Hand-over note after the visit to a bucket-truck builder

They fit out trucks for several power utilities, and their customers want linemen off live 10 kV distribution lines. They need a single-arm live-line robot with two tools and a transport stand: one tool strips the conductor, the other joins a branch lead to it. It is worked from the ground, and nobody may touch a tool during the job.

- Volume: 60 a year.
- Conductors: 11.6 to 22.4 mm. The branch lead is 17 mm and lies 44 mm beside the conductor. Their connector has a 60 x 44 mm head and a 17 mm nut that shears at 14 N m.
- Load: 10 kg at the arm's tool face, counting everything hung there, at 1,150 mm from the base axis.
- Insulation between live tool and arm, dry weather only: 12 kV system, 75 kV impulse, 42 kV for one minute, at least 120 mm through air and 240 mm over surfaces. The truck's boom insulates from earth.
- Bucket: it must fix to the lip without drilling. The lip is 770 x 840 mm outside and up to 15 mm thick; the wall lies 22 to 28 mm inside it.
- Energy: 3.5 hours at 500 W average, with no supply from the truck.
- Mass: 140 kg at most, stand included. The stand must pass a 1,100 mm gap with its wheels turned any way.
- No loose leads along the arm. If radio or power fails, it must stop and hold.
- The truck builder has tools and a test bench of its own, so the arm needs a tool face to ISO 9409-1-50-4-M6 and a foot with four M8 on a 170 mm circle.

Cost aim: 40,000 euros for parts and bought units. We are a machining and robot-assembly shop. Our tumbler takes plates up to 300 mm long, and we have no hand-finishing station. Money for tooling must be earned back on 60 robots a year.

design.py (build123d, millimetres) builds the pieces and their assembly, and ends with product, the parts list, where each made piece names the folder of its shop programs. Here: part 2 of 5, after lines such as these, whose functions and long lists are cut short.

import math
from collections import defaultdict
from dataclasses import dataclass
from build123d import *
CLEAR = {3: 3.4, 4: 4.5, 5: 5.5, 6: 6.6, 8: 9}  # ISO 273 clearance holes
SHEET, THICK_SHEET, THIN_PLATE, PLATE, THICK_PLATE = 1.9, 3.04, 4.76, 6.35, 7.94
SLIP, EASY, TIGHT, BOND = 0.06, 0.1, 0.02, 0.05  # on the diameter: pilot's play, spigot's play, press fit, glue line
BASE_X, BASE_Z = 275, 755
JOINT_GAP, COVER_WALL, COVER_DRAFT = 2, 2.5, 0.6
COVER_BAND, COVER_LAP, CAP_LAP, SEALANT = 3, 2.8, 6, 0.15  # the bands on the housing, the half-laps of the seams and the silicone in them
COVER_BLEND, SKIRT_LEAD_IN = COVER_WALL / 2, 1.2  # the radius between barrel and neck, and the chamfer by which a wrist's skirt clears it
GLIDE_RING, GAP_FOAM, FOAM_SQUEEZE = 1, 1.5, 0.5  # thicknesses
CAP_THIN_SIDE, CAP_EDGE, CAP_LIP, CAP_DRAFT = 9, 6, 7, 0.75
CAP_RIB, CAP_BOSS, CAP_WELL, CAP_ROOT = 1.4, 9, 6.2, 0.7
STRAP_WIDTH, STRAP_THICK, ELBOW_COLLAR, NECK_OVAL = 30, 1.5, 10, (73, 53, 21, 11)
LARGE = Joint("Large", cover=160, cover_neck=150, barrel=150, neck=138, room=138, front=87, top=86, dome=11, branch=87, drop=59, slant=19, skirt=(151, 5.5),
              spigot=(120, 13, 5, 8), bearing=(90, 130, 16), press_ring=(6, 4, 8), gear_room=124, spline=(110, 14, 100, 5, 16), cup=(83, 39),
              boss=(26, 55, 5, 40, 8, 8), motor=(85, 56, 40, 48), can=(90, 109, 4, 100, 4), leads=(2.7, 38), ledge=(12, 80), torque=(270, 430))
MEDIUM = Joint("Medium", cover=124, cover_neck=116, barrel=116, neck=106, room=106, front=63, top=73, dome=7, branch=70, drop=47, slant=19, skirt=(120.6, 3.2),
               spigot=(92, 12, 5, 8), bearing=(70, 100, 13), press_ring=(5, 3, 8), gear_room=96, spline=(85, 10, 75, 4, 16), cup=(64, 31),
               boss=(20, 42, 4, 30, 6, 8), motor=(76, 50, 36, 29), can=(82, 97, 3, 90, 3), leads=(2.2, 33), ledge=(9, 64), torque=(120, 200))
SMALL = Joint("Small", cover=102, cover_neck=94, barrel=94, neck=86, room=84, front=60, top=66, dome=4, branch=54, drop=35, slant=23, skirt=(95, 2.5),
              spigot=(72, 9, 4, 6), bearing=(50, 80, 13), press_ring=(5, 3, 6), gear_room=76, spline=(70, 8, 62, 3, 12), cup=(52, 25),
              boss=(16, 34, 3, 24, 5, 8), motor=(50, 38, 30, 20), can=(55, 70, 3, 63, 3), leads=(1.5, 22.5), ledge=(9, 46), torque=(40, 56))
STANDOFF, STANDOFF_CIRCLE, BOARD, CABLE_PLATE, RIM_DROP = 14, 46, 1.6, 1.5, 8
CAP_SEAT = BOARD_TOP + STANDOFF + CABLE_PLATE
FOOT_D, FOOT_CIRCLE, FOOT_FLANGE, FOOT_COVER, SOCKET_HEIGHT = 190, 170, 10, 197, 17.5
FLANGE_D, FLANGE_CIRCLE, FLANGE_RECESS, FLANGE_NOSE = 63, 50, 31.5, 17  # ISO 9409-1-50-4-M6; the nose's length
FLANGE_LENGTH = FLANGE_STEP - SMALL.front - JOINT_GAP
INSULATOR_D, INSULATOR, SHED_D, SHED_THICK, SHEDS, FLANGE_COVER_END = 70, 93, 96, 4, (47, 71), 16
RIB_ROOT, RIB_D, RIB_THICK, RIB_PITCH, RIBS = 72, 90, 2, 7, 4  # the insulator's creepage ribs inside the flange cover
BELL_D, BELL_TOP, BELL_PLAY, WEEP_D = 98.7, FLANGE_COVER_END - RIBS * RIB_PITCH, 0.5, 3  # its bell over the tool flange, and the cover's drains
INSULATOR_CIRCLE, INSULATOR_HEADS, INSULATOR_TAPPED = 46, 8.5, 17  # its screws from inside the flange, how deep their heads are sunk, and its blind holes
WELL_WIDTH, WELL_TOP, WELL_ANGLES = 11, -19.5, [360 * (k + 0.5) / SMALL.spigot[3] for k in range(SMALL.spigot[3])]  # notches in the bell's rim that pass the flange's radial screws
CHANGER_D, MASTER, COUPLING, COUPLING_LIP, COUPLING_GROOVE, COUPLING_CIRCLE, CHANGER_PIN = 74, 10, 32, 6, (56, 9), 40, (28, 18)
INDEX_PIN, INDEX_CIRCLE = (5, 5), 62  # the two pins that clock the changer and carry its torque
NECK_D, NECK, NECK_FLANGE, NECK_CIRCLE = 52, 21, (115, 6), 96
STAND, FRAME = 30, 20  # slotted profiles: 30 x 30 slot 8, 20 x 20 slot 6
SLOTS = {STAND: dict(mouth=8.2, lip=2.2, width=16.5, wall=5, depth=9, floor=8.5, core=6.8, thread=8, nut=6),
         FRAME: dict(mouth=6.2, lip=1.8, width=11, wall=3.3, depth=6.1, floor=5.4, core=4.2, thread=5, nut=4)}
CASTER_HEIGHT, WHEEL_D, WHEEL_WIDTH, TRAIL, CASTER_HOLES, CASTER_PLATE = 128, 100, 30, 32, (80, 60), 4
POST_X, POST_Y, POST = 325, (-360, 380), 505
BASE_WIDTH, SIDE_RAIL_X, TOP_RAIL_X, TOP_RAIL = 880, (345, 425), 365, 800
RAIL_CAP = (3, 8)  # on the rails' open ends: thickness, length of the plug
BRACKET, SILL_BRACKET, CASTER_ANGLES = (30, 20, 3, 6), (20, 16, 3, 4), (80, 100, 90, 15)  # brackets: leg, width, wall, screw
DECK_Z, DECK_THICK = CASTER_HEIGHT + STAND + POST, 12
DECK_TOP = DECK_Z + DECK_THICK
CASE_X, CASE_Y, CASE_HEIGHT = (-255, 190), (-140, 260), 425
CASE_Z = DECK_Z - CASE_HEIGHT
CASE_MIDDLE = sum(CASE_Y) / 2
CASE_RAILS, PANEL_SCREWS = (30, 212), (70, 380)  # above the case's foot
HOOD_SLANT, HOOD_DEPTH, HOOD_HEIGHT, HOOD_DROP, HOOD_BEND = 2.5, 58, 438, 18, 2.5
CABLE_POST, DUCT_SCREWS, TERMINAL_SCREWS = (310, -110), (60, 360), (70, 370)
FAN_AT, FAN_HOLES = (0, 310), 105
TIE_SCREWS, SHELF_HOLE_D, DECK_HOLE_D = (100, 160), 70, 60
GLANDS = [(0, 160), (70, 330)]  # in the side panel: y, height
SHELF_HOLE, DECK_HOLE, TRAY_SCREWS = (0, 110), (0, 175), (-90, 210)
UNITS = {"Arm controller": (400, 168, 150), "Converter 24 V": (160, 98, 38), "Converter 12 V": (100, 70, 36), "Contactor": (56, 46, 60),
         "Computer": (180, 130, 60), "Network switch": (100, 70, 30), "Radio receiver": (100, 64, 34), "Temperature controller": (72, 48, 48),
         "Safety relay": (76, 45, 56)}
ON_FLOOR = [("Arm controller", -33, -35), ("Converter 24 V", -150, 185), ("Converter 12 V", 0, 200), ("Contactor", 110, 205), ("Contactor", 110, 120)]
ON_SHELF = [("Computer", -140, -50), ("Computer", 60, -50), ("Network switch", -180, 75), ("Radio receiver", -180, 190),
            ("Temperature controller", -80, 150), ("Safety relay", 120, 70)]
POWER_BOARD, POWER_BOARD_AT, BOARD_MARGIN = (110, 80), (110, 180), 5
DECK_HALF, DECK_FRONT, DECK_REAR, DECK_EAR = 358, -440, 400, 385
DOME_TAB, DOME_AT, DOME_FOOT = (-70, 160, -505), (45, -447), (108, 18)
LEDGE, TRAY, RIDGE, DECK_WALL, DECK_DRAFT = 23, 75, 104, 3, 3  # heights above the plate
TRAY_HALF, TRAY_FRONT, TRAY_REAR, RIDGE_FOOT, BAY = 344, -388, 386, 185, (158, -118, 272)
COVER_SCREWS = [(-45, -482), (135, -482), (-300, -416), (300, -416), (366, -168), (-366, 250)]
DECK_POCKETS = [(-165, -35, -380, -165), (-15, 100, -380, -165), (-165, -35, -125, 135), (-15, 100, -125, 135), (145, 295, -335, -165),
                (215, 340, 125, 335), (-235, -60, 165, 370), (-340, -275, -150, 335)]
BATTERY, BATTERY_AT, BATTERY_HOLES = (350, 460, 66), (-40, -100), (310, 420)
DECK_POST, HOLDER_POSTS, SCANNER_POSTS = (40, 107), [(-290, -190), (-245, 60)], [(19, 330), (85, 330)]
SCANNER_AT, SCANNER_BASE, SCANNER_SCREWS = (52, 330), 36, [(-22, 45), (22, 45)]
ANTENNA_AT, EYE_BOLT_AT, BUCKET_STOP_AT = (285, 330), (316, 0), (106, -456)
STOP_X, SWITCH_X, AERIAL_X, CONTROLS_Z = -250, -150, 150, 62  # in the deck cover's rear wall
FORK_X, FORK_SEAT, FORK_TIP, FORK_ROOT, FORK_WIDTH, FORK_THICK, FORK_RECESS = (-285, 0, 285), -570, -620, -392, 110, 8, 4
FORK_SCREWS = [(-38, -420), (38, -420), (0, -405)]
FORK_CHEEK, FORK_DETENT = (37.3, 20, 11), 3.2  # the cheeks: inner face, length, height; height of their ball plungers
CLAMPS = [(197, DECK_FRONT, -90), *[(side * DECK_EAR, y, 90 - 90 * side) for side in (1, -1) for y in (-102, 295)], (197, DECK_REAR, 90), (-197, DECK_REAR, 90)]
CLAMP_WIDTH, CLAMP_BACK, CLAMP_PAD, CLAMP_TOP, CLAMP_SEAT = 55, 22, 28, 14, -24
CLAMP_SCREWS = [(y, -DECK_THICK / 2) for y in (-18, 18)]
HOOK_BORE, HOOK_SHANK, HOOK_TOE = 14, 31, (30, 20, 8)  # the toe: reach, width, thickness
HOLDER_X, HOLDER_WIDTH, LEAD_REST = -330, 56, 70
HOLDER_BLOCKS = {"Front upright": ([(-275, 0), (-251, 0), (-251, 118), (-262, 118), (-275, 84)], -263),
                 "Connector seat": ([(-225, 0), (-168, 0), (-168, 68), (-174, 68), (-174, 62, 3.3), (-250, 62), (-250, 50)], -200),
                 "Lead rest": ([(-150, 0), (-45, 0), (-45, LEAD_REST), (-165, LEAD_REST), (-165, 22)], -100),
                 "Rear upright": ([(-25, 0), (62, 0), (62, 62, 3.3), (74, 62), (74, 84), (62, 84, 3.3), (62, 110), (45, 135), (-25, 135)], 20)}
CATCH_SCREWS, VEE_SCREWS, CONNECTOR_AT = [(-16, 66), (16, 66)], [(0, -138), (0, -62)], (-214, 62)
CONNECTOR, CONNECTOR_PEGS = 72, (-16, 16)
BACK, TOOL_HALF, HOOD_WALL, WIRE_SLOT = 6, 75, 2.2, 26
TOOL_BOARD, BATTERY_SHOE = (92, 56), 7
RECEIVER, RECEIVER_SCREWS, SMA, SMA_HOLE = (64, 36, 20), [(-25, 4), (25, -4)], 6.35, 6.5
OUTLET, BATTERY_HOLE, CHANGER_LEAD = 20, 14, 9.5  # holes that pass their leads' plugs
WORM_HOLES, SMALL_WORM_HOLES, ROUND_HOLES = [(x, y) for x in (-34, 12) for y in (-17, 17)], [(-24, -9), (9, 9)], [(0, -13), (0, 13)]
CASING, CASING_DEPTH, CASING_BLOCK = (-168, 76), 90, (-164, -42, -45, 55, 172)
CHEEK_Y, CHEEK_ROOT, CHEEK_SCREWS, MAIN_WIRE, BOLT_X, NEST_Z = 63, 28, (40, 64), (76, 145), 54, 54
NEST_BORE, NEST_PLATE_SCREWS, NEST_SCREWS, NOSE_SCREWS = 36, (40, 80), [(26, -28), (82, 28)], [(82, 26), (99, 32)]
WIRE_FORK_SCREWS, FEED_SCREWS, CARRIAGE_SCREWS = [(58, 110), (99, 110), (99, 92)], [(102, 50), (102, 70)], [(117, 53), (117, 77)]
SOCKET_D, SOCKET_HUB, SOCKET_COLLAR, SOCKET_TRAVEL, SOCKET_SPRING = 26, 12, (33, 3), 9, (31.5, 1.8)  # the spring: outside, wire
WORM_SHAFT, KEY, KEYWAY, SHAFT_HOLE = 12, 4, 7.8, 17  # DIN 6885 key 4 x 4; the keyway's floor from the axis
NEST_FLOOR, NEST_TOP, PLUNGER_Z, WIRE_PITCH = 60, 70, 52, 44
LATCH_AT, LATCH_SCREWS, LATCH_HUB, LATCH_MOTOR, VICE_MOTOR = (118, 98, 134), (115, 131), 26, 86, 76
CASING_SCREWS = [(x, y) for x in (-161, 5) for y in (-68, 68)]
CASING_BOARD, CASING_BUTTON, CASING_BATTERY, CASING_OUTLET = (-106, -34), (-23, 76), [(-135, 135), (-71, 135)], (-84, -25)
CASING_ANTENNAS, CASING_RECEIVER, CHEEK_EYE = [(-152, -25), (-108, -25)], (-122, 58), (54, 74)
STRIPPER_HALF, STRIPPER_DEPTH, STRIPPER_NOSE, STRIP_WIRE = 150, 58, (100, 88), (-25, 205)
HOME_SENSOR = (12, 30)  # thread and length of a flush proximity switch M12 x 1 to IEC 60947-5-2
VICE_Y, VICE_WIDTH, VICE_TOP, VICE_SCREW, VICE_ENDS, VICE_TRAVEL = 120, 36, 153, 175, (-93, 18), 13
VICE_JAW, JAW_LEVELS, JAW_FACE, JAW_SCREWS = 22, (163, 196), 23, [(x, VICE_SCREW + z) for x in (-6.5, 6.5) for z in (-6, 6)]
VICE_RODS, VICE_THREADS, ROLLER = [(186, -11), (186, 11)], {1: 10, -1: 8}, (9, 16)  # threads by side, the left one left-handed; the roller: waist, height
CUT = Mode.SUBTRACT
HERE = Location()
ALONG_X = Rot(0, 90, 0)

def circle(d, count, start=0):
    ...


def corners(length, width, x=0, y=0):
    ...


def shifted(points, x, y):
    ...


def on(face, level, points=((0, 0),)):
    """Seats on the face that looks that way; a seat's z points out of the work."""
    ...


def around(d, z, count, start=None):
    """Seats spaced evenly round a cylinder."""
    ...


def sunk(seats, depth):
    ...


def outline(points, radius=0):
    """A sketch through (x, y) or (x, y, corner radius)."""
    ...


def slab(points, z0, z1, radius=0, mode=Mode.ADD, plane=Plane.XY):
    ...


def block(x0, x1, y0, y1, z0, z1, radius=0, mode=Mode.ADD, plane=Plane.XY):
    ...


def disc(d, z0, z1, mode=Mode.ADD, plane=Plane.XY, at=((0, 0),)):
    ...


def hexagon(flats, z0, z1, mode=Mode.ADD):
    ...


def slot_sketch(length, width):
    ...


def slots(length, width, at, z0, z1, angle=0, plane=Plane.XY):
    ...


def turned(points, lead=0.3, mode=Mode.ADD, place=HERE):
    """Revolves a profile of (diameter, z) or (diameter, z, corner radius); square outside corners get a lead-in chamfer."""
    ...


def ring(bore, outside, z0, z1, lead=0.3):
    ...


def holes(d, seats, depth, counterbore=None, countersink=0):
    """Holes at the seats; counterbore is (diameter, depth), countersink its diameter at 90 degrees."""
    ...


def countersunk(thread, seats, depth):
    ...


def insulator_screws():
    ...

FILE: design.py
def make_wrist_insulator():
    """One body with blind holes only. Its bell covers the tool flange down to the joint's gap, and centres on the flange's nose."""
    def shed(root, d, z, thick):
        return [(root, z - thick), (d, z - thick, 0), (d, z, 0), (root, z)]

    rim, nose, bore, shoulder = -FLANGE_LENGTH, FLANGE_D + EASY, SMALL.neck + BELL_PLAY, BELL_PLAY - FLANGE_NOSE
    bell = [(nose, 0), (nose, shoulder), (bore, shoulder), (bore, rim), (SMALL.cover_neck, rim), (SMALL.cover_neck, WELL_TOP), (BELL_D, WELL_TOP), (BELL_D, BELL_TOP, 0),
            (RIB_ROOT, BELL_TOP)]
    ribs = [p for k in range(1, RIBS + 1) for p in shed(RIB_ROOT, RIB_D, BELL_TOP + k * RIB_PITCH, RIB_THICK)]
    sheds = [p for z in SHEDS for p in shed(INSULATOR_D, SHED_D, z + SHED_THICK / 2, SHED_THICK)]
    with BuildPart() as part:
        turned([(0, 0), *bell, *ribs[:-1], (INSULATOR_D, FLANGE_COVER_END), *sheds, (INSULATOR_D, INSULATOR), (FLANGE_RECESS, INSULATOR),
                (FLANGE_RECESS, INSULATOR - 5), (0, INSULATOR - 5)], 0.5)
        for angle in WELL_ANGLES:
            block(SMALL.spigot[0] / 2, SMALL.cover / 2, -WELL_WIDTH / 2, WELL_WIDTH / 2, rim, WELL_TOP, mode=CUT, plane=Plane(Rot(0, 0, angle)))
        holes(6, on("-Z", 0, insulator_screws()) + on("+Z", INSULATOR, circle(FLANGE_CIRCLE, 4)), INSULATOR_TAPPED)
        holes(6.1, on("-Z", 0, circle(FLANGE_CIRCLE, 1)), 7)
    return part.part


def make_well_potting():
    """Polyurethane resin that fills a notch of the bell over its screw's head; it is picked out to take the flange off"""
    with BuildPart() as part:
        ring(SMALL.neck + BELL_PLAY, SMALL.cover_neck, -FLANGE_LENGTH, WELL_TOP, 0)
        block(0, SMALL.cover / 2, -WELL_WIDTH / 2, WELL_WIDTH / 2, -FLANGE_LENGTH, 0, mode=Mode.INTERSECT)
    return part.part


def make_changer_master():
    d, length = CHANGER_PIN
    with BuildPart() as part:
        turned([(0, -4), (FLANGE_RECESS - 0.1, -4), (FLANGE_RECESS - 0.1, 0), (CHANGER_D, 0), (CHANGER_D, MASTER), (d - SLIP, MASTER), (d - SLIP, MASTER + length),
                (0, MASTER + length)], 1)
        holes(CLEAR[6], on("+Z", MASTER, circle(FLANGE_CIRCLE, 4)), MASTER, counterbore=(11, 6.5))
        for x, y in circle(INDEX_CIRCLE, 2, 45):
            turned([(0, -1), (INDEX_PIN[0] - SLIP, -1, 0), (INDEX_PIN[0] - SLIP, INDEX_PIN[1]), (0, INDEX_PIN[1])], 1, place=Pos(x, y, MASTER))
    return part.part


def make_changer_coupling():
    """Springs lock its balls on the master's pin and its solenoid frees them, inside the bought unit."""
    groove, width = COUPLING_GROOVE
    with BuildPart() as part:
        turned([(CHANGER_PIN[0], 0), (CHANGER_D, 0), (CHANGER_D, COUPLING_LIP), (groove, COUPLING_LIP), (groove, COUPLING_LIP + width),
                (CHANGER_D, COUPLING_LIP + width), (CHANGER_D, COUPLING), (CHANGER_PIN[0], COUPLING)], 1)
        for side in (-1, 1):  # flats that clock the tool in its fork
            block(side * 16, side * groove / 2, 0, 21, COUPLING_LIP, COUPLING_LIP + width)
        holes(CLEAR[5], on("-Z", 0, circle(COUPLING_CIRCLE, 4, 45)), COUPLING, counterbore=(9.5, COUPLING - 10))
        holes(6, around(CHANGER_D, COUPLING - 8, 8), 4)
        holes(INDEX_PIN[0], on("-Z", 0, circle(INDEX_CIRCLE, 2, 45)), COUPLING_LIP)
    return part.part


def make_tool_neck():
    d, thick = NECK_FLANGE
    pilot = CHANGER_PIN[0] - SLIP
    with BuildPart() as part:
        turned([(20, -3), (pilot, -3), (pilot, 0), (NECK_D, 0), (NECK_D, NECK - thick), (d, NECK - thick), (d, NECK), (20, NECK)], 0.5)
        holes(5, on("-Z", 0, circle(COUPLING_CIRCLE, 4, 45)), 14)
        countersunk(5, on("-Z", NECK - thick, circle(NECK_CIRCLE, 4, 45)), thick)
    return part.part


# ================================================================ insulating covers
def seam(s, rise=0, side=0):
    """The sloping plane between a joint's cover and its cap; side leans it by the draft of that half."""
    return Plane(Pos(s.cover / 2, 0, s.top - CAP_THIN_SIDE + rise) * Rot(0, -s.slant, 0) * Rot(-side * COVER_DRAFT, 0, 0))


def flare(s, z):
    """What the mould's draft adds to a diameter of the cap, from its edge down to that height."""
    return 2 * (s.top - z) * math.tan(math.radians(CAP_DRAFT))


def cap_cone(s, d, top):
    return [(0, 0), (d + flare(s, 0), 0), (d + flare(s, top), top), (0, top)]


def crown(s, grow, bottom):
    """The cap's outline, grown all round; below the seam it runs on along the cover."""
    d, low = s.cover + 2 * grow, s.top - CAP_THIN_SIDE - s.cover * math.tan(math.radians(s.slant)) - 1
    return [(0, bottom), (d, bottom), (d, low - 4), (d + flare(s, low), low), (d, s.top + grow, CAP_EDGE + grow), (0.45 * d, s.top + s.dome + grow, 1.4 * s.cover + grow),
            (0, s.top + s.dome + grow)]


def draft_ends(d, start, end, plane=Plane.YZ):
    """Trims a body to length, with draft toward both sides of the covers' parting."""
    lean = d * math.tan(math.radians(COVER_DRAFT))
    slab([(-d, start + lean), (0, start), (d, start + lean), (d, end - lean), (0, end), (-d, end - lean)], -d, d, mode=Mode.INTERSECT, plane=plane)


def drum(d, start, end, place=HERE):
    with BuildPart(mode=Mode.PRIVATE) as part:
        disc(d, start - 1, end + 1)
        draft_ends(d, start, end)
    add(place * part.part)


def cover_tee(s, inset, low, high, reach):
    """Barrel and neck, that far under the cover's skin. Their blend grows with the inset, so the wall stays even."""
    with BuildPart() as part:
        disc(s.cover - 2 * inset, low - 10, high + 10, plane=Plane.XY.rotated((0, 0, 180)))
        disc(s.cover_neck - 2 * inset, 0, reach + 10, plane=Plane(ALONG_X))
        fillet(part.edges().filter_by(GeomType.BSPLINE), COVER_BLEND + inset)
        draft_ends(s.cover, low, high)
        draft_ends(2 * s.cover, -s.cover, reach, Plane.YX)
    return part.part


def cover_form(s, inset):
    """Barrel and neck of a joint's cover, that far under its skin. Its skirt laps over the next cover; the elbow's two face each other, and are stepped for a band."""
    bore, lap = s.skirt
    with BuildPart() as part:
        add(cover_tee(s, inset, lap + 0.5 - s.front if s is MEDIUM else skirt_end(s), s.top - CAP_EDGE - 0.5, s.branch))
        if s is MEDIUM and not inset:
            drum(bore - 1, -s.front, 0)
    return part.part


def skirt_end(s):
    return -s.front - JOINT_GAP - s.skirt[1]


def band_start(s):
    return s.skirt[1] - s.front if s is MEDIUM else -s.front


def cover_core(s):
    """The room in a cover, which leaves it a band on the housing at each opening."""
    with BuildPart() as part:
        add(cover_tee(s, COVER_WALL, band_start(s) + COVER_BAND, s.cover, s.branch - COVER_BAND))
        drum(s.barrel + 4 * SEALANT, -s.cover, 0)
        drum(s.neck + 2 * SEALANT, 0, s.cover, ALONG_X)
        if s is not MEDIUM:
            drum(s.skirt[0], -s.cover, 1 - s.front)
        if s is SMALL:
            bore, mouth, end = s.skirt[0], s.skirt[0] + 2 * SKIRT_LEAD_IN, skirt_end(s)
            turned([(0, -s.cover), (mouth + 1, -s.cover), (mouth + 1, end - 0.5), (bore, end + SKIRT_LEAD_IN), (0, end + SKIRT_LEAD_IN)], 0)
    return part.part


def make_joint_cover(s, side):
    """Moulded, and pierced by no screw. The left half's inner skin laps under the right half's outer one, both lap under the cap, and silicone bonds the seams."""
    skin, half = COVER_WALL / 2, Keep.BOTTOM if side > 0 else Keep.TOP
    with BuildPart() as tongue:
        add(cover_form(s, skin + SEALANT / 2))
        block(-s.barrel / 2 - 0.6, s.barrel / 2 + 0.6, -COVER_LAP, 0, -s.cover, s.cover, mode=CUT)
        block(0, s.cover, -COVER_LAP, 0, -s.neck / 2 - 0.6, s.neck / 2 + 0.6, mode=CUT)
        split(bisect_by=seam(s, CAP_LAP, side), keep=Keep.BOTTOM)
        split(bisect_by=Plane.XY.offset(band_start(s) + 1.5), keep=Keep.TOP)
        split(bisect_by=Plane.XZ.offset(COVER_LAP - side * SEALANT / 2), keep=half)
    with BuildPart() as part:
        add(cover_form(s, 0))
        if s is LARGE:
            x, z, length, width = NECK_OVAL
            with BuildPart(mode=Mode.PRIVATE) as oval:
                extrude(Plane.XZ * Pos(x, z) * Rot(0, 0, 90) * slot_sketch(length, width), s.cover, both=True)
                add(cover_form(s, 0.8), mode=CUT)
            add(oval.part, mode=CUT)
        split(bisect_by=seam(s, -SEALANT, side), keep=Keep.BOTTOM)
        split(bisect_by=Plane.XZ.offset(-side * SEALANT / 2), keep=half)
        if side < 0:
            add(cover_rebate(s), mode=CUT)
        add(tongue.part)
        add(cover_core(s), mode=CUT)
    return part.part


def cover_rebate(s):
    with BuildPart() as part:
        add(cover_form(s, (COVER_WALL - SEALANT) / 2))
        block(-s.cover, s.cover, -COVER_LAP - SEALANT / 2, 0, band_start(s) + 1.3, s.top, mode=Mode.INTERSECT)
    return part.part


def make_elbow_band():
    """Half of the band that is bonded on the elbow's cover and laps over the forearm's."""
    s, (bore, lap) = MEDIUM, MEDIUM.skirt
    seat, low, high = bore - 1 + 2 * BOND, -s.front - JOINT_GAP - lap, lap + 0.3 - s.front
    with BuildPart() as part:
        turned([(bore, low), (s.cover, low), (s.cover, high), (seat, high), (seat, -s.front), (bore, -s.front)], 0)
        split(bisect_by=Plane.XZ.offset(-SEALANT / 2), keep=Keep.BOTTOM)
    return part.part


def make_cap(s):
    """Moulded, so that it has no pores. Its rib bears on the gasket, and the two screw wells end on the joint's pillars."""
    seat, top, rib, tip = s.rear + CAP_SEAT, s.top + s.dome, (s.room + s.barrel) / 2, s.rim + GAP_FOAM - FOAM_SQUEEZE
    gap, root, mouth = STRAP_WIDTH / 2 + 0.3, CAP_RIB + flare(s, tip), flare(s, seat - s.dome)
    with BuildPart() as rebate:
        turned(cap_cone(s, s.cover - COVER_WALL + 2 * SEALANT, s.top - CAP_EDGE - 0.2), 0)
        split(bisect_by=seam(s, CAP_LAP + 0.3), keep=Keep.BOTTOM)
    with BuildPart() as part:
        turned(cap_cone(s, s.cover + 2, s.top - CAP_EDGE - 0.5), 0)
        split(bisect_by=seam(s, CAP_LIP), keep=Keep.BOTTOM)
        slab([(-gap, 0), (gap, 0), (gap + 1.5, s.top), (-gap - 1.5, s.top)], -s.cover, s.cover, mode=CUT, plane=Plane.YZ)
        turned(crown(s, 0, 0), 0)
        turned(crown(s, -COVER_WALL, 0), 0, CUT)
        add(rebate.part, mode=CUT)
        split(bisect_by=seam(s), keep=Keep.TOP)
        turned([(rib - CAP_RIB, tip), (rib + CAP_RIB, tip), (rib + root, s.top), (rib - root, s.top)], 0)
        fillet(part.edges(Select.NEW), CAP_ROOT)
        for at in circle(STANDOFF_CIRCLE, 2):
            turned([(0, seat), (CAP_BOSS, seat), (CAP_BOSS + mouth, top - 2), (0, top - 2)], 0, place=Pos(*at))
            fillet(part.edges(Select.NEW), CAP_ROOT)
            turned([(0, seat), (CLEAR[3], seat), (CLEAR[3], seat + 2), (CAP_WELL, seat + 2), (CAP_WELL + mouth, top + 1), (0, top + 1)], 0, CUT, Pos(*at))
    return part.part


def make_strap(s):
    with BuildPart() as part:
        turned(crown(s, STRAP_THICK, s.skirt[1] + 1 - s.front), 0)
        turned(crown(s, BOND, -s.front), 0, CUT)
        slab([(-s.cover, -s.front), (0, -s.front), (0, s.cover / 2 + 0.5), (s.cover, s.cover / 2 + 0.5), (s.cover, s.cover), (-s.cover, s.cover)],
             -STRAP_WIDTH / 2, STRAP_WIDTH / 2, mode=Mode.INTERSECT, plane=Plane.XZ)
    return part.part


# ================================================================ stand and case frame
def profile_sketch(size):
    s, half = SLOTS[size], size / 2
    side = [(s["mouth"] / 2, half), (s["mouth"] / 2, half - s["lip"]), (s["width"] / 2, half - s["lip"]), (s["width"] / 2, half - s["wall"]),
            (s["floor"] / 2, half - s["depth"])]
    slot = outline(side + [(-x, y) for x, y in side[::-1]])
    with BuildSketch() as sketch:
        RectangleRounded(size, size, 1.5)
        Circle(s["core"] / 2, mode=CUT)
        with PolarLocations(0, 4):
            add(slot, mode=CUT)
    return sketch.sketch


def profile(size, length, tapped=()):
    """A length of slotted profile along z, with its core tapped at the ends named."""
    thread = SLOTS[size]["thread"]
    extrude(profile_sketch(size), length)
    for end in tapped:
        holes(thread, on(end, length if end == "+Z" else 0), 2 * thread + 4)


def bolt_through(size, seats):
    """Holes for the screws that go into the core of the next profile; their heads lie on the slot's floor."""
    s = SLOTS[size]
    holes(CLEAR[s["thread"]], seats, size, counterbore=(1.5 * s["thread"] + 2, s["depth"]))


def make_stand_post():
    with BuildPart() as part:
        profile(STAND, POST, ("-Z",))
    return part.part


def make_side_rail():
    with BuildPart() as part:
        profile(STAND, POST_Y[1] - POST_Y[0] - STAND, ("-Z", "+Z"))
    return part.part


def make_cross_rail():
    middle = BASE_WIDTH / 2
    with BuildPart() as part:
        profile(STAND, BASE_WIDTH)
        bolt_through(STAND, on("-Y", -STAND / 2, [(0, middle + side * POST_X) for side in (-1, 1)]))
        bolt_through(STAND, on("-X", -STAND / 2, [(0, middle + side * x) for side in (-1, 1) for x in SIDE_RAIL_X]))
    return part.part


def make_top_rail():
    with BuildPart() as part:
        profile(STAND, TOP_RAIL)
        holes(CLEAR[6], on("-Y", -STAND / 2, [(0, y - POST_Y[0] + STAND / 2) for y in POST_Y]), STAND, counterbore=(11, 12))
    return part.part


def make_rail_cap():
    """Its plug is pressed into the rail's core, and its plate covers the sawn edges."""
    (thick, plug), half, d = RAIL_CAP, STAND / 2, SLOTS[STAND]["core"] + TIGHT
    with BuildPart() as part:
        block(-half, half, -half, half, 0, thick, 1.5)
        turned([(0, -plug), (d, -plug), (d, 0, 0), (0, 0)])
    return part.part


def bracket_seats(size=BRACKET):
    return on("+Z", 0, [(size[0] - 8, 0)]) + on("+X", 0, [(0, size[0] - 8)])


def head_brackets(x, y, z):
    """Two brackets on a post's head take the deck. Their screws go up into the plate, so the robot leaves its stand with all covers on."""
    return [Pos(x, y, z) * Rot(0, 0, angle) * Pos(STAND / 2, 0, 0) * Rot(180, 0, 0) for angle in (180 * (x > 0), -90 if y > 0 else 90)]


def make_corner_bracket(size):
    leg, width, wall, screw = size
    with BuildPart() as part:
        slab([(0, 0), (leg, 0), (leg, wall), (wall, wall), (wall, leg), (0, leg)], -width / 2, width / 2, plane=Plane.XZ)
        holes(CLEAR[screw], sunk(bracket_seats(size), -wall), wall)
    return part.part


def make_caster_plate():
    with BuildPart() as part:
        block(-50, 50, -40, 40, -CASTER_PLATE, 0, 8)
        turned([(0, -CASTER_PLATE), (62, -CASTER_PLATE), (62, -12), (16, -12), (16, -20), (0, -20)], 0)
        holes(CLEAR[6], on("+Z", 0, corners(*CASTER_HOLES)), CASTER_PLATE)
    return part.part


def make_caster_fork():
    axle, half = (TRAIL, WHEEL_D / 2 - CASTER_HEIGHT), WHEEL_WIDTH / 2 + 3
    with BuildPart() as part:
        slab([(-28, -20), (52, -20), (52, -40, 8), (TRAIL + 12, axle[1] - 12, 9), (TRAIL - 10, axle[1] - 12, 9), (-28, -32, 8)], -half - 3, half + 3, plane=Plane.XZ)
        block(-40, 60, -half, half, -CASTER_HEIGHT, -23, mode=CUT)
        slab([(50, -20), (68, -22), (88, -38), (86, -41), (67, -25), (50, -23)], -14, 14, plane=Plane.XZ)  # brake pedal
        ring(16.1, 66, -20.1, -12.05, 1)
        disc(16.1, -20.1, -12, CUT)
        disc(10, -half - 7, half + 7, plane=Plane.XZ, at=[axle])
    return part.part


def make_caster_wheel():
    half = WHEEL_WIDTH / 2
    side = [(10.1, half + 2.9), (26, half + 2.9), (30, 8), (68, 8), (74, half), (WHEEL_D, half, 9)]
    with BuildPart() as part:
        turned(side + [(d, -z, *r) for d, z, *r in side[::-1]], 0)
    return part.part


def make_case_post(side):
    with BuildPart() as part:
        profile(FRAME, CASE_HEIGHT, ("+Z",))
        bolt_through(FRAME, on("+X" if side > 0 else "-X", side * FRAME / 2, [(0, FRAME / 2)]))
        bolt_through(FRAME, on("-Y", -FRAME / 2, [(0, z) for z in CASE_RAILS]))
    return part.part


def make_case_rail(ends):
    with BuildPart() as part:
        profile(FRAME, ends[1] - ends[0] - FRAME, ("-Z", "+Z"))
    return part.part


# ================================================================ case
def make_case_panel():
    with BuildPart() as part:
        block(CASE_X[0] - FRAME / 2, CASE_X[1] + FRAME / 2, FRAME - 4, CASE_HEIGHT - 1, 0, SHEET, 2)
        for x in CASE_X:
            block(x - 11, x + 11, 0, CASE_RAILS[0] + 11, 0, SHEET, mode=CUT)
            block(x - 11, x + 11, CASE_RAILS[1] - 11, CASE_RAILS[1] + 11, 0, SHEET, mode=CUT)
        holes(CLEAR[4], on("+Z", SHEET, [(x, z) for x in CASE_X for z in PANEL_SCREWS]), SHEET)
    return part.part


def make_side_panel():
    with BuildPart() as part:
        block(CASE_Y[0] - FRAME / 2, CASE_Y[1] + FRAME / 2, FRAME, CASE_HEIGHT - 1, 0, SHEET, 2)
        holes(CLEAR[4], on("+Z", SHEET, [(y, z) for y in CASE_Y for z in PANEL_SCREWS]), SHEET)
        holes(16.3, on("+Z", SHEET, GLANDS), SHEET)
        slots(90, 5, [(165, z + 12 * k) for z in (80, 260) for k in range(8)], 0, SHEET)  # air outlets
    return part.part


def hood_place():
    """The hood's web lies in its own xy plane, with y up its slope and the legs along z."""
    upright = Plane((CASE_X[0] - HOOD_DEPTH, CASE_MIDDLE, CASE_Z - HOOD_DROP), x_dir=(0, 1, 0), z_dir=(1, 0, 0))
    return upright.location * Rot(-HOOD_SLANT, 0, 0)


def hood_seats():
    points = [(CASE_X[0], CASE_Z + z) for z in PANEL_SCREWS]
    return on("-Y", CASE_Y[0] - FRAME / 2 - SHEET, points) + on("+Y", CASE_Y[1] + FRAME / 2 + SHEET, points)


def make_fan_hood():
    half, leg, bend = (CASE_Y[1] - CASE_Y[0] + FRAME) / 2, HOOD_DEPTH + FRAME / 2, HOOD_BEND
    flare = HOOD_HEIGHT * math.tan(math.radians(HOOD_SLANT))
    with BuildPart() as part:
        slab([(-half - SHEET, 100), (-half - SHEET, 0, bend + SHEET), (half + SHEET, 0, bend + SHEET), (half + SHEET, 100), (half, 100), (half, SHEET, bend),
              (-half, SHEET, bend), (-half, 100)], -HOOD_HEIGHT, 0, plane=Plane.XZ)
        slab([(0, leg), (HOOD_HEIGHT, leg + flare), (HOOD_HEIGHT, 101), (0, 101)], -half - 5, half + 5, mode=CUT, plane=Plane.YZ)
        holes(5, [hood_place().inverse() * seat for seat in hood_seats()], SHEET)
        holes(CLEAR[4], on("-Z", 0, corners(FAN_HOLES, FAN_HOLES, *FAN_AT)), SHEET)
        slots(88, 5, shifted([(0, 10 * k) for k in range(-4, 5)], *FAN_AT), 0, SHEET)  # air inlet
    return part.part


def unit_feet(name, x=0, y=0):
    length, width, _ = UNITS[name]
    feet = corners(length - 16, width - 16, x, y)
    return feet if length > 200 else feet[::3]


def board_holes(size, x=0, y=0):
    return corners(size[0] - 2 * BOARD_MARGIN, size[1] - 2 * BOARD_MARGIN, x, y)


def make_tray(shelf):
    """The case's floor or its shelf"""
    inset = FRAME / 2 + 8
    with BuildPart() as part:
        block(CASE_X[0] - FRAME / 2, CASE_X[1] + FRAME / 2 - 1, CASE_Y[0] + inset, CASE_Y[1] - inset, 0, THICK_SHEET, 3)
        feet = [p for unit in (ON_SHELF if shelf else ON_FLOOR) for p in unit_feet(*unit)]
        holes(CLEAR[4], on("+Z", THICK_SHEET, feet + [(x, y) for x in CASE_X for y in TRAY_SCREWS]), THICK_SHEET)
        if shelf:
            holes(SHELF_HOLE_D, on("+Z", THICK_SHEET, [SHELF_HOLE]), THICK_SHEET)
            holes(3, on("+Z", THICK_SHEET, board_holes(POWER_BOARD, *POWER_BOARD_AT)), THICK_SHEET)
    return part.part


def make_unit(name):
    length, width, height = UNITS[name]
    with BuildPart() as part:
        block(-length / 2, length / 2, -width / 2, width / 2, 0, height, 3)
        if length > 150:
            slots(width - 50, 5, [(12 * k, -12) for k in range(-5, 6)], height - 8, height, 90)  # cooling ribs
        holes(4, on("-Z", 0, unit_feet(name)), 8)
    return part.part


def make_board(size):
    with BuildPart() as part:
        block(-size[0] / 2, size[0] / 2, -size[1] / 2, size[1] / 2, 0, BOARD, 2)
        holes(3.2, on("+Z", BOARD, board_holes(size)), BOARD)
    return part.part


def make_fan():
    with BuildPart() as part:
        block(-60, 60, -60, 60, 0, 25, 6)
        disc(114, 0, 25, CUT)
        disc(42, 2, 25)
        for k in range(7):
            block(15, 58, -9, 9, -0.7, 0.7, plane=Plane(Rot(0, 0, 360 * k / 7) * Pos(0, 0, 13) * Rot(40, 0, 0)))
        holes(4.3, on("-Z", 0, corners(FAN_HOLES, FAN_HOLES)), 25)
    return part.part


def make_stop_button():
    with BuildPart() as part:
        turned([(0, -32), (22, -32), (22, 0), (30, 0), (30, 8), (20, 8), (20, 16), (40, 16), (40, 28, 7), (0, 28)])
    return part.part

def make_main_switch():
    with BuildPart() as part:
        block(-22, 22, -22, 22, -56, -DECK_WALL, 3)
        disc(22, -DECK_WALL, 8)
        block(-3, 3, -10, 10, 8, 24, 2)
    return part.part


def make_post_tie():
    """From the case's front rail to the foot of the cable post"""
    (x, y), front = CABLE_POST, CASE_Y[0]
    with BuildPart() as part:
        slab([(TIE_SCREWS[0] - 10, front - 10), (CASE_X[1], front - 10), (x + 10, y - 10), (x + 10, y + 10), (TIE_SCREWS[0] - 10, front + 10)], -THICK_SHEET, 0, 4)
        holes(CLEAR[4], on("+Z", 0, [(u, front) for u in TIE_SCREWS]), THICK_SHEET)
        holes(CLEAR[5], on("+Z", 0, [CABLE_POST]), THICK_SHEET)
    return part.part


def make_wire_duct():
    with BuildPart() as part:
        block(-30, 0, -20, 20, 15, 400)
        block(-28, -2, -18, 18, 15, 400, mode=CUT)
        slots(16, 5, [(-15, 100 + 12.5 * k) for k in range(24)], -21, 21, plane=Plane.XZ)
        holes(CLEAR[4], on("-X", -30, [(0, z) for z in DUCT_SCREWS]), 30, counterbore=(10, 28))
    return part.part


def make_terminal_strip():
    with BuildPart() as part:
        block(-9, 10, 0, 2, TERMINAL_SCREWS[0] - 10, TERMINAL_SCREWS[1] + 10)
        block(-9, 10, 0, 40, TERMINAL_SCREWS[0] + 12, TERMINAL_SCREWS[1] - 12, 2)
        holes(CLEAR[4], on("+Y", 2, [(0, z) for z in TERMINAL_SCREWS]), 2)
    return part.part


# ================================================================ deck: z = 0 is the plate's top
def clamp_places():
    return [Pos(x, y, 0) * Rot(0, 0, angle) for x, y, angle in CLAMPS]


def stand_posts():
    return [(side * POST_X, y) for y in POST_Y for side in (-1, 1)]


def case_posts():
    return [(x, y) for y in CASE_Y for x in CASE_X]


def foot_bolts():
    return circle(FOOT_CIRCLE, 4, 45)


def foot_dowels():
    return circle(FOOT_CIRCLE, 2, 20)


def make_deck_plate():
    left, right, front = DOME_TAB
    side = [(DECK_HALF, DECK_FRONT), (DECK_HALF, -200), (DECK_EAR, -200), (DECK_EAR, 360), (DECK_HALF, 360), (DECK_HALF, DECK_REAR)]
    through = lambda d, points: holes(d, on("+Z", 0, points), DECK_THICK)
    with BuildPart() as part:
        slab([(left, DECK_FRONT), (left, front), (right, front), (right, DECK_FRONT), *side, *[(-x, y) for x, y in side[::-1]]], -DECK_THICK, 0, 9)
        for pocket in DECK_POCKETS:
            block(*pocket, -DECK_THICK, -5, 12, CUT)
        holes(6, [place * bracket_seats()[0] for post in stand_posts() for place in head_brackets(*post, -DECK_THICK)], DECK_THICK)
        countersunk(5, on("+Z", 0, case_posts() + [CABLE_POST]), DECK_THICK)
        through(DECK_HOLE_D, [DECK_HOLE])
        through(CLEAR[8], shifted(foot_bolts(), BASE_X, 0) + HOLDER_POSTS + SCANNER_POSTS)
        through(8.03, shifted(foot_dowels(), BASE_X, 0))
        through(CLEAR[6], corners(*BATTERY_HOLES, *BATTERY_AT))
        through(8, [EYE_BOLT_AT])
        through(6, [p for x in FORK_X for p in shifted(FORK_SCREWS, x, 0)] + shifted(circle(20, 2), *BUCKET_STOP_AT))
        holes(6, [place * seat for place in clamp_places() for seat in on("+X", 0, CLAMP_SCREWS)], 20)
        through(4, COVER_SCREWS)
    return part.part


def deck_form(inset, skirt=0):
    """The deck cover's outside, or its inside when inset by the wall: a ledge, the tray above it and a ridge at the rear."""
    left, right, front = DOME_TAB
    bay, near, far = BAY
    step = DECK_HALF - TRAY_HALF
    ledge = outline([(-DECK_HALF, DECK_FRONT), (left, DECK_FRONT), (left, front), (right, front), (right, -408), (234, -408), (234, DECK_FRONT),
                     (DECK_HALF, DECK_FRONT, 20), (DECK_HALF, -200), (DECK_EAR, -200), (DECK_EAR, -135), (DECK_HALF, -135), (DECK_HALF, near + step),
                     (bay + step, near + step, 30), (bay + step, far - step, 30), (DECK_EAR, far - step), (DECK_EAR, 286), (DECK_HALF, 286),
                     (DECK_HALF, DECK_REAR, 20), (-DECK_HALF, DECK_REAR, 20), (-DECK_HALF, 286), (-DECK_EAR, 286), (-DECK_EAR, 215), (-DECK_HALF, 215)], 12)
    tray = outline([(-TRAY_HALF, TRAY_FRONT), (TRAY_HALF, TRAY_FRONT), (TRAY_HALF, near), (bay, near, 44), (bay, far, 44), (TRAY_HALF, far),
                    (TRAY_HALF, TRAY_REAR), (-TRAY_HALF, TRAY_REAR)], 28)

    def walls(sketch, *heights):
        lean = math.tan(math.radians(DECK_DRAFT))
        return [Pos(0, 0, z) * Face(sketch.wire().offset_2d(-inset - 0.5 - z * lean)) for z in heights]

    level = lambda part, z: [e for e in part.edges() if abs(e.bounding_box().min.Z - z) + abs(e.bounding_box().max.Z - z) < 0.01]
    rise = inset * math.tan(math.radians(22.5))
    with BuildPart() as upper:
        extrude(walls(tray, 1)[0], RIDGE + 5, dir=(0, 0, 1), taper=DECK_DRAFT)
        slab([(DECK_FRONT, TRAY - inset), (RIDGE_FOOT + rise, TRAY - inset, 12 + inset), (RIDGE_FOOT + RIDGE - TRAY + rise, RIDGE - inset, 16 - inset),
              (DECK_REAR, RIDGE - inset), (DECK_REAR, RIDGE + 20), (DECK_FRONT, RIDGE + 20)], -DECK_EAR, DECK_EAR, mode=CUT, plane=Plane.YZ)
        rim = [e for f in upper.faces() if abs(f.normal_at().Z) < 0.2 for e in f.edges() if e.bounding_box().min.Z > LEDGE]
        fillet(rim, 9 - inset)
    with BuildPart() as form:
        extrude(walls(ledge, -skirt)[0], LEDGE - inset + skirt, dir=(0, 0, 1), taper=DECK_DRAFT)
        fillet(level(form, LEDGE - inset), 6 - inset)
        add(upper.part)
        fillet(form.faces().filter_by(Axis.Z).sort_by(Axis.Z)[1].inner_wires()[0].edges(), 3 + inset)
    return form.part


def dome_screws():
    return circle(76, 2)


def antenna_screws():
    return circle(36, 2)


def control_seats(*places):
    """On the deck cover's rear wall, above the bucket's rim and away from the tools."""
    y = TRAY_REAR - 0.5 - CONTROLS_Z * math.tan(math.radians(DECK_DRAFT))
    return [Pos(x, y, CONTROLS_Z) * Rot(DECK_DRAFT - 90, 0, 0) for x in places]


def make_deck_cover():
    outside, inside = deck_form(0), deck_form(DECK_WALL, 1)
    with BuildPart() as part:
        add(outside)
        add(inside, mode=CUT)
        holes(5, on("+Z", LEDGE, COVER_SCREWS + shifted(dome_screws(), *DOME_AT)), DECK_WALL)
        holes(10, on("+Z", LEDGE, [DOME_AT]) + on("+Z", RIDGE, [SCANNER_AT, ANTENNA_AT]), DECK_WALL)
        holes(5, on("+Z", RIDGE, shifted(antenna_screws(), *ANTENNA_AT)), DECK_WALL)
        holes(DECK_POST[0] + 2, on("+Z", TRAY, HOLDER_POSTS) + on("+Z", RIDGE, SCANNER_POSTS), DECK_WALL)
        holes(22.5, control_seats(STOP_X, SWITCH_X), DECK_WALL + 1)  # IEC 60947-5-1, 22 mm
        holes(SMA_HOLE, control_seats(AERIAL_X), DECK_WALL + 1)
    return part.part


def make_pedestal():
    """Its bare faces bond the arm to the deck: arm, deck and case float together, and bucket and boom insulate them from earth."""
    height = BASE_Z - DECK_TOP
    with BuildPart() as part:
        ring(145, FOOT_COVER, 0, height, 1)
        for face, level in (("+Z", height), ("-Z", 0)):
            holes(8, on(face, level, foot_bolts()), 25)
            holes(7.97, on(face, level, foot_dowels()), 14)
    return part.part


def make_deck_post():
    d, height = DECK_POST
    with BuildPart() as part:
        ring(0, d, 0, height, 0.5)
        holes(8, on("-Z", 0) + on("+Z", height), 24)
    return part.part


def make_battery():
    length, width, height = BATTERY
    with BuildPart() as part:
        block(-length / 2, length / 2, -width / 2, width / 2, 0, height, 10)
        holes(6, on("-Z", 0, corners(*BATTERY_HOLES)), 12)
    return part.part


def detent_seats():
    return on("+X", FORK_WIDTH / 2, [(0, FORK_DETENT)]) + on("-X", -FORK_WIDTH / 2, [(0, FORK_DETENT)])


def make_rack_fork():
    """Its origin is the centre of the seat, in its top face. Two ball plungers close over the coupling's lip and keep it down in the seat."""
    half, slot, tip, root = FORK_WIDTH / 2, COUPLING_GROOVE[0] / 2 + 0.5, FORK_TIP - FORK_SEAT, FORK_ROOT - FORK_SEAT
    side = [(half, root, 4), (half, tip, 8), (slot + 9, tip, 3), (slot, tip + 18, 6), (slot, 0)]
    with BuildPart() as part:
        slab(side + [(-x, *rest) for x, *rest in side[::-1]], -FORK_THICK, 0)
        holes(2 * slot, [HERE], FORK_THICK, counterbore=(CHANGER_D + 0.5, FORK_RECESS))
        inner, length, height = FORK_CHEEK
        for way in (-1, 1):
            block(way * inner, way * half, -length / 2, length / 2, 0, height)
        holes(8, detent_seats(), half - CHANGER_D / 2)
        countersunk(6, on("-Z", -FORK_THICK, shifted(FORK_SCREWS, 0, -FORK_SEAT)), FORK_THICK)
    return part.part


def make_bucket_clamp():
    """Its origin is on the plate's upper edge; x points outward. Its pad carries the plate and lies on the bucket's lip, below the rack forks."""
    with BuildPart() as part:
        slab([(-CLAMP_PAD, -DECK_THICK), (-CLAMP_PAD, CLAMP_SEAT), (CLAMP_BACK, CLAMP_SEAT), (CLAMP_BACK, CLAMP_TOP), (0, CLAMP_TOP), (0, -DECK_THICK)],
             -CLAMP_WIDTH / 2, CLAMP_WIDTH / 2, plane=Plane.XZ)
        holes(CLEAR[6], on("+X", CLAMP_BACK, CLAMP_SCREWS), CLAMP_BACK, counterbore=(11, 7))
        holes(CLEAR[8], on("-Z", CLAMP_SEAT, [(CLAMP_BACK / 2, 0)]), CLAMP_TOP - CLAMP_SEAT, counterbore=(HOOK_BORE, HOOK_SHANK + 1))
    return part.part


def make_clamp_hook():
    """It is swung under the bucket's lip and held there while its captive screw draws it up; z = 0 is the toe's face."""
    reach, width, thick = HOOK_TOE
    with BuildPart() as part:
        block(-reach, width / 2, -width / 2, width / 2, -thick, 0, 6)
        disc(HOOK_BORE - 0.2, 0, HOOK_SHANK)
        holes(8, on("+Z", HOOK_SHANK), HOOK_SHANK + 2)
    return part.part


def make_bucket_stop():
    with BuildPart() as part:
        block(-19, 19, -15, 15, -28, 0, 3)
        holes(CLEAR[6], on("-Z", -28, circle(20, 2)), 28, counterbore=(11, 8))
    return part.part


def make_eye_bolt():
    with BuildPart() as part:
        turned([(0, -11), (8, -11), (8, 0), (18, 0), (18, 5), (9, 8), (9, 26), (0, 26)])
        with Locations(Pos(0, 0, 35) * Rot(90, 0, 0)):
            Torus(10, 3)
    return part.part


def make_dome_foot():
    d, height = DOME_FOOT
    with BuildPart() as part:
        ring(40, d, 0, height, 1)
        holes(CLEAR[4], on("+Z", height, dome_screws()), height)
    return part.part


def make_dome_camera():
    with BuildPart() as part:
        turned([(0, 0), (106, 0), (100, 23), (62, 23), (62, 52), (0, 52)], 0)
        with Locations((0, 0, 52)):
            Sphere(31, arc_size1=0, align=(Align.CENTER, Align.CENTER, Align.MIN))
        holes(4, on("-Z", 0, dome_screws()), 12)
    return part.part


def make_dome_bezel():
    with BuildPart() as part:
        turned([(62.1, 23), (98, 23), (90, 30, 3), (62.1, 31)], 0)
    return part.part


def make_satellite_antenna():
    with BuildPart() as part:
        turned([(0, 0), (64, 0), (60, 14, 9), (0, 14)], 0)
        holes(4, on("-Z", 0, antenna_screws()), 8)
    return part.part


def make_scanner_bracket():
    """z = 0 is the scanner's seat."""
    with BuildPart() as part:
        slab([(-80, -SCANNER_BASE), (58, -SCANNER_BASE), (58, 0, 3), (-50, 0, 6.5), (-50, 76, 3), (-80, 76, 3)], -36, 36, plane=Plane.XZ)
        holes(CLEAR[8], on("+Z", 0, shifted(SCANNER_POSTS, -SCANNER_AT[0], -SCANNER_AT[1])), SCANNER_BASE, counterbore=(15, SCANNER_BASE - 10))
        holes(CLEAR[4], on("-X", -80, SCANNER_SCREWS), 30, counterbore=(8, 18))
        holes(10, [HERE], SCANNER_BASE)
    return part.part


def make_laser_scanner():
    with BuildPart() as part:
        block(-50, 50, 0, 70, -40, 40, 7, plane=Plane.XZ)
        turned([(0, 70), (80, 70), (76, 104, 5), (0, 104)], 0, place=Pos(-3, 0, 0))
        holes(4, on("-X", -50, SCANNER_SCREWS), 10)
    return part.part


# ================================================================ clamp holder: z = 0 is its plate's top
def holder_screws(name):
    return [(x, HOLDER_BLOCKS[name][1]) for x in (-18, 6)]


def peg_seats():
    return on("+Z", CONNECTOR_AT[1], [(x, CONNECTOR_AT[0]) for x in CONNECTOR_PEGS])


def make_holder_plate():
    with BuildPart() as part:
        slab([(-35, -282), (35, -282), (58, -215), (58, 30), (125, 30), (125, 90), (-35, 90)], -THICK_PLATE, 0, 8)
        holes(CLEAR[5], on("+Z", 0, [p for name in HOLDER_BLOCKS for p in holder_screws(name)]), THICK_PLATE)
        front, rear = on("+Z", 0, shifted(HOLDER_POSTS, -HOLDER_X, 0))
        countersunk(8, [front], THICK_PLATE)
        holes(CLEAR[8], [rear], THICK_PLATE)
    return part.part


def make_holder_block(name):
    with BuildPart() as part:
        slab(HOLDER_BLOCKS[name][0], -HOLDER_WIDTH / 2, HOLDER_WIDTH / 2, plane=Plane.YZ)
        holes(5, on("-Z", 0, holder_screws(name)), 16)
        if name == "Front upright":
            holes(4, on("-Y", HOLDER_BLOCKS[name][0][0][0], CATCH_SCREWS), 14)
        if name == "Connector seat":
            holes(4, peg_seats(), 12)
        if name == "Lead rest":
            holes(4, on("+Z", LEAD_REST, VEE_SCREWS), 14)
    return part.part


def make_catch_block():
    """y = 0 is the upright's face."""
    with BuildPart() as part:
        slab([(0, 36), (-6, 36), (-6, 56), (-14, 56), (-14, 80), (0, 80)], -HOLDER_WIDTH / 2, HOLDER_WIDTH / 2, plane=Plane.YZ)
        holes(CLEAR[4], on("-Y", -14, CATCH_SCREWS), 14, counterbore=(8, 4))
    return part.part


def make_lead_vee():
    with BuildPart() as part:
        slab([(-148, 0), (-52, 0), (-52, 24), (-80, 24), (-100, 4, 7), (-120, 24), (-148, 24)], -20, 20, plane=Plane.YZ)
        holes(CLEAR[4], on("+Z", 24, VEE_SCREWS), 24, counterbore=(8, 14))
    return part.part


def make_connector_body():
    """Conductor and lead enter its two slots; the clamp that the nut draws shut is inside the bought unit."""
    with BuildPart() as part:
        block(-30, 30, -22, 22, 0, CONNECTOR, 7)
        block(-36, 36, -28, 28, 0, CONNECTOR - 11, 7)
        slots(116, 18, [(side * WIRE_PITCH / 2, 0) for side in (-1, 1)], -28, 28, 90, Plane.XZ)
        for x, y in [(side * 36, 8 * k) for side in (-1, 1) for k in range(-2, 3)]:  # the teeth of its skirts
            block(x - 6, x + 6, y - 2, y + 2, 0, 6, mode=CUT)
        holes(10, on("-Z", 0, [(0, y) for y in CONNECTOR_PEGS]), 22)
    return part.part


def make_connector_nut():
    waist, top = CONNECTOR + NEST_FLOOR - PLUNGER_Z, CONNECTOR + 28
    with BuildPart() as part:
        turned([(0, CONNECTOR), (34, CONNECTOR), (34, waist - 2.5), (31, waist), (34, waist + 2.5), (34, top), (0, top)], 2)
        hexagon(17, top, top + 14)
    return part.part


# ================================================================ bought drives of the tools: z = 0 is the mounting face
def make_worm_gearmotor():
    with BuildPart() as part:
        block(-46, 18, -24, 40, -40, 0, 5)
        turned([(0, -155), (38, -155), (38, -45), (0, -45)], 1.5, place=Pos(0, 20, -20) * ALONG_X)
        holes(WORM_SHAFT + 0.1, [HERE], 12)
        holes(4, on("+Z", 0, WORM_HOLES), 10)
    return part.part


def make_small_worm_gearmotor():
    with BuildPart() as part:
        block(-31, 15, -16, 16, -25, 0, 3)
        turned([(0, -63), (24, -63), (24, -30), (0, -30)], 1, place=Pos(0, 0, -12.5) * ALONG_X)
        holes(6.1, [HERE], 12)
        holes(3, on("+Z", 0, SMALL_WORM_HOLES), 8)
    return part.part


def make_round_gearmotor(length):
    with BuildPart() as part:
        turned([(0, -length), (35, -length), (35, -32), (36, -32), (36, 0), (0, 0)], 1)
        holes(8.1, [HERE], 12)
        holes(3, on("+Z", 0, ROUND_HOLES), 8)
    return part.part


def make_drive_shaft(d, length):
    with BuildPart() as part:
        ring(0, d, -11.9, length)
        block(0.4 * d, d, -d, d, 4, length, mode=CUT)
    return part.part


def make_keyed_shaft(length, key):
    with BuildPart() as part:
        ring(0, WORM_SHAFT, -11.9, length)
        block(0, KEYWAY - 0.3, TIGHT - KEY / 2, KEY / 2 - TIGHT, length - key - 0.5, length - 0.5)
        holes(5, on("+Z", length), 13)
    return part.part


def vice_threads():
    """Each thread's diameter, and where it starts and ends, from the motor's face."""
    middle, length = VICE_ENDS[1] - STRIP_WIRE[0], VICE_JAW + VICE_TRAVEL
    return (VICE_THREADS[1], middle - length - 1, middle), (VICE_THREADS[-1], middle, middle + length - 0.5)


def make_vice_screw():
    tail = VICE_ENDS[1] - VICE_ENDS[0]
    steps = [(d, z) for d, *ends in vice_threads() for z in ends]
    with BuildPart() as part:
        turned([(0, -11.9), (8, -11.9), (8, steps[0][1]), *steps, (6, steps[-1][1]), (6, tail + 23), (0, tail + 23)])
        block(2.4, 6, -6, 6, tail + 3, tail + 23, mode=CUT)
    return part.part


def make_home_sensor():
    """Its sensing face is z = 0."""
    with BuildPart() as part:
        ring(0, HOME_SENSOR[0], 0, HOME_SENSOR[1])
    return part.part


def make_stop_receiver():
    length, width, height = RECEIVER
    with BuildPart() as part:
        block(-length / 2, length / 2, -width / 2, width / 2, 0, height, 2)
        holes(4, on("-Z", 0, RECEIVER_SCREWS), 8)
    return part.part


def make_power_button():
    with BuildPart() as part:
        turned([(0, -16), (12, -16), (12, 0), (16, 0), (15, 2), (10, 2), (10, 3), (0, 3)])
    return part.part


def hood_bosses(points, depth):
    disc(11, BACK, BACK + depth, at=points)
    holes(2.8, on("-Z", BACK, points), depth - 2)


def tool_plate_holes(board, hood, frame):
    """What both tools' top plates have: the neck's threads, the board's standoffs, the hood's and the frame's screws."""
    for d, points in ((5, circle(NECK_CIRCLE, 4, 45)), (3, board_holes(TOOL_BOARD, *board)), (3.8, hood), (CHANGER_LEAD, [(0, 0)])):
        holes(d, on("+Z", BACK, points), PLATE)
    countersunk(4, on("-Z", BACK - PLATE, frame), PLATE)


# ================================================================ connecting tool
def cheek_screws():
    return [(x, side * (CHEEK_Y + THICK_PLATE / 2)) for x in CHEEK_SCREWS for side in (-1, 1)]


def make_casing_plate():
    with BuildPart() as part:
        block(*CASING, -TOOL_HALF, TOOL_HALF, BACK - PLATE, BACK, 4)
        tool_plate_holes(CASING_BOARD, CASING_SCREWS, cheek_screws())
    return part.part


def make_casing():
    x0, x1, y0, y1, depth = CASING_BLOCK
    w, mouth = HOOD_WALL, CHEEK_ROOT - 0.5
    with BuildPart() as part:
        slab([(CASING[0], -TOOL_HALF, 4), (mouth, -TOOL_HALF), (mouth, TOOL_HALF), (CASING[0], TOOL_HALF, 4)], BACK, CASING_DEPTH)
        block(x0, x1, y0, y1, CASING_DEPTH, depth, 4)
        slab([(x1 + 1, CASING_DEPTH), (mouth, CASING_DEPTH), (mouth, 124, 3), (18, 132, 3), (18, 156, 3), (x1 + 1, depth)], -TOOL_HALF, w - TOOL_HALF, plane=Plane.XZ)
        block(CASING[0] + w, mouth, w - TOOL_HALF, TOOL_HALF - w, BACK, CASING_DEPTH - w, mode=CUT)
        block(12, mouth, w - TOOL_HALF, TOOL_HALF - w, BACK, CASING_DEPTH, mode=CUT)
        block(x0 + w, x1 - w, y0 + w, y1 - w, BACK, depth - w, 1, CUT)
        for x in (x1 + 3, 6):  # ribs behind the side shield
            slab([(1 - TOOL_HALF, 30), (24 - TOOL_HALF, CASING_DEPTH - 1), (1 - TOOL_HALF, 156)], x, x + 3, plane=Plane.YZ)
        hood_bosses(CASING_SCREWS, 14)
        holes(12.3, on("+Y", TOOL_HALF, [CASING_BUTTON]), w)
        holes(OUTLET, on("+Z", depth, [CASING_OUTLET]), w)
        holes(BATTERY_HOLE, on("+Y", y1, [((x0 + x1) / 2, 115)]), w)
        holes(CLEAR[4], on("+Y", y1, CASING_BATTERY) + on("+Y", TOOL_HALF, shifted(RECEIVER_SCREWS, *CASING_RECEIVER)), w)
        holes(SMA_HOLE, on("+Z", depth, CASING_ANTENNAS), w)
    return part.part


def make_casing_battery(shoe):
    """The shoe is screwed on from inside; the pack slides onto it and latches."""
    x0, x1, _, y1, depth = CASING_BLOCK
    near, far = (0, BATTERY_SHOE) if shoe else (BATTERY_SHOE, 30)
    with BuildPart() as part:
        block(x0, x1, CASING_DEPTH + 0.5, depth, -y1 - far, -y1 - near, 3, plane=Plane.XZ)
        if shoe:
            holes(4, on("-Y", y1, CASING_BATTERY), BATTERY_SHOE - 0.5)
        else:
            block(-120, -86, TOOL_HALF + 1, y1 + far - 1, CASING_DEPTH - 5, CASING_DEPTH + 1, 2)  # its latch
    return part.part


def make_stub_antenna():
    with BuildPart() as part:
        turned([(0, -9), (SMA, -9), (SMA, 0), (11, 0), (11, 12), (8, 14), (6, 56, 2), (0, 56)])
    return part.part


def make_cheek(latch):
    x, z = MAIN_WIRE
    ear = [(112, 128), (138, 128), (138, 148), (108, 148)] if latch else [(112, 130)]
    through = lambda d, points: holes(d, on("+Z", THICK_PLATE, points), THICK_PLATE)
    with BuildPart() as part:
        slab([(CHEEK_ROOT, BACK, 0), (CASING[1], BACK, 0), (CASING[1], 18), (104, 18), (112, 40), *ear, (104, 160), (50, 160), (46, 120), (CHEEK_ROOT, 100)], 0, THICK_PLATE, 4)
        slots(60 + WIRE_SLOT, WIRE_SLOT, [(x, z + 30)], 0, THICK_PLATE, 90)
        through(CLEAR[4], FEED_SCREWS + [(u, NEST_Z + THICK_PLATE / 2) for u in NEST_PLATE_SCREWS])
        through(3.8, NOSE_SCREWS)
        through(4, WIRE_FORK_SCREWS)
        if latch:
            through(CLEAR[4], [(u, LATCH_AT[2] + THICK_PLATE / 2) for u in LATCH_SCREWS])
            through(11, [CHEEK_EYE])
        holes(4, on("-Y", BACK, [(u, THICK_PLATE / 2) for u in CHEEK_SCREWS]), 13)
    return part.part


def make_wire_fork():
    """Two guide fingers that funnel the live conductor into the cheek's slot."""
    with BuildPart() as part:
        slab([(52, 102), (93, 102), (93, 80), (105, 80), (104, 188), (139, 245), (131, 250), (94, 191), (94, 120), (63, 120), (62, 185), (3, 245), (-4, 238), (52, 181)],
             0, PLATE, 3)
        holes(CLEAR[4], on("+Z", PLATE, WIRE_FORK_SCREWS), PLATE)
    return part.part


def make_nose_cover():
    with BuildPart() as part:
        slab([(73, BACK + 0.3), (76, BACK + 0.3), (76, 19), (103, 19, 3), (110, 39.5), (107, 39.5), (101, 22), (73, 22)], -CHEEK_Y, CHEEK_Y)
        for z0, z1 in ((-CHEEK_Y, 12 - CHEEK_Y), (CHEEK_Y - 12, CHEEK_Y)):
            slab([(76, 21), (102, 21), (108, 39.5), (76, 39.5)], z0, z1)
        holes(2.8, on("+Z", CHEEK_Y, NOSE_SCREWS) + on("-Z", -CHEEK_Y, NOSE_SCREWS), 12)
        block(72, 77, BACK, 16, -53, -47, mode=CUT)  # notch for the latch motor's lead
    return part.part


def make_nest_plate():
    edge = [(x, THICK_PLATE / 2) for x in NEST_PLATE_SCREWS]
    with BuildPart() as part:
        block(13, 90, -CHEEK_Y, CHEEK_Y, 0, THICK_PLATE, 1)
        holes(SOCKET_D + 1, on("+Z", THICK_PLATE, [(BOLT_X, 0)]), THICK_PLATE)
        countersunk(4, on("+Z", THICK_PLATE, shifted(WORM_HOLES, BOLT_X, 0)), THICK_PLATE)
        holes(4, on("+Z", THICK_PLATE, NEST_SCREWS), THICK_PLATE)
        holes(4, on("+Y", CHEEK_Y, edge) + on("-Y", -CHEEK_Y, edge), 12)
    return part.part


def plunger_seats():
    return on("+Y", 35, [(0, PLUNGER_Z)]) + on("-Y", -35, [(0, PLUNGER_Z)])
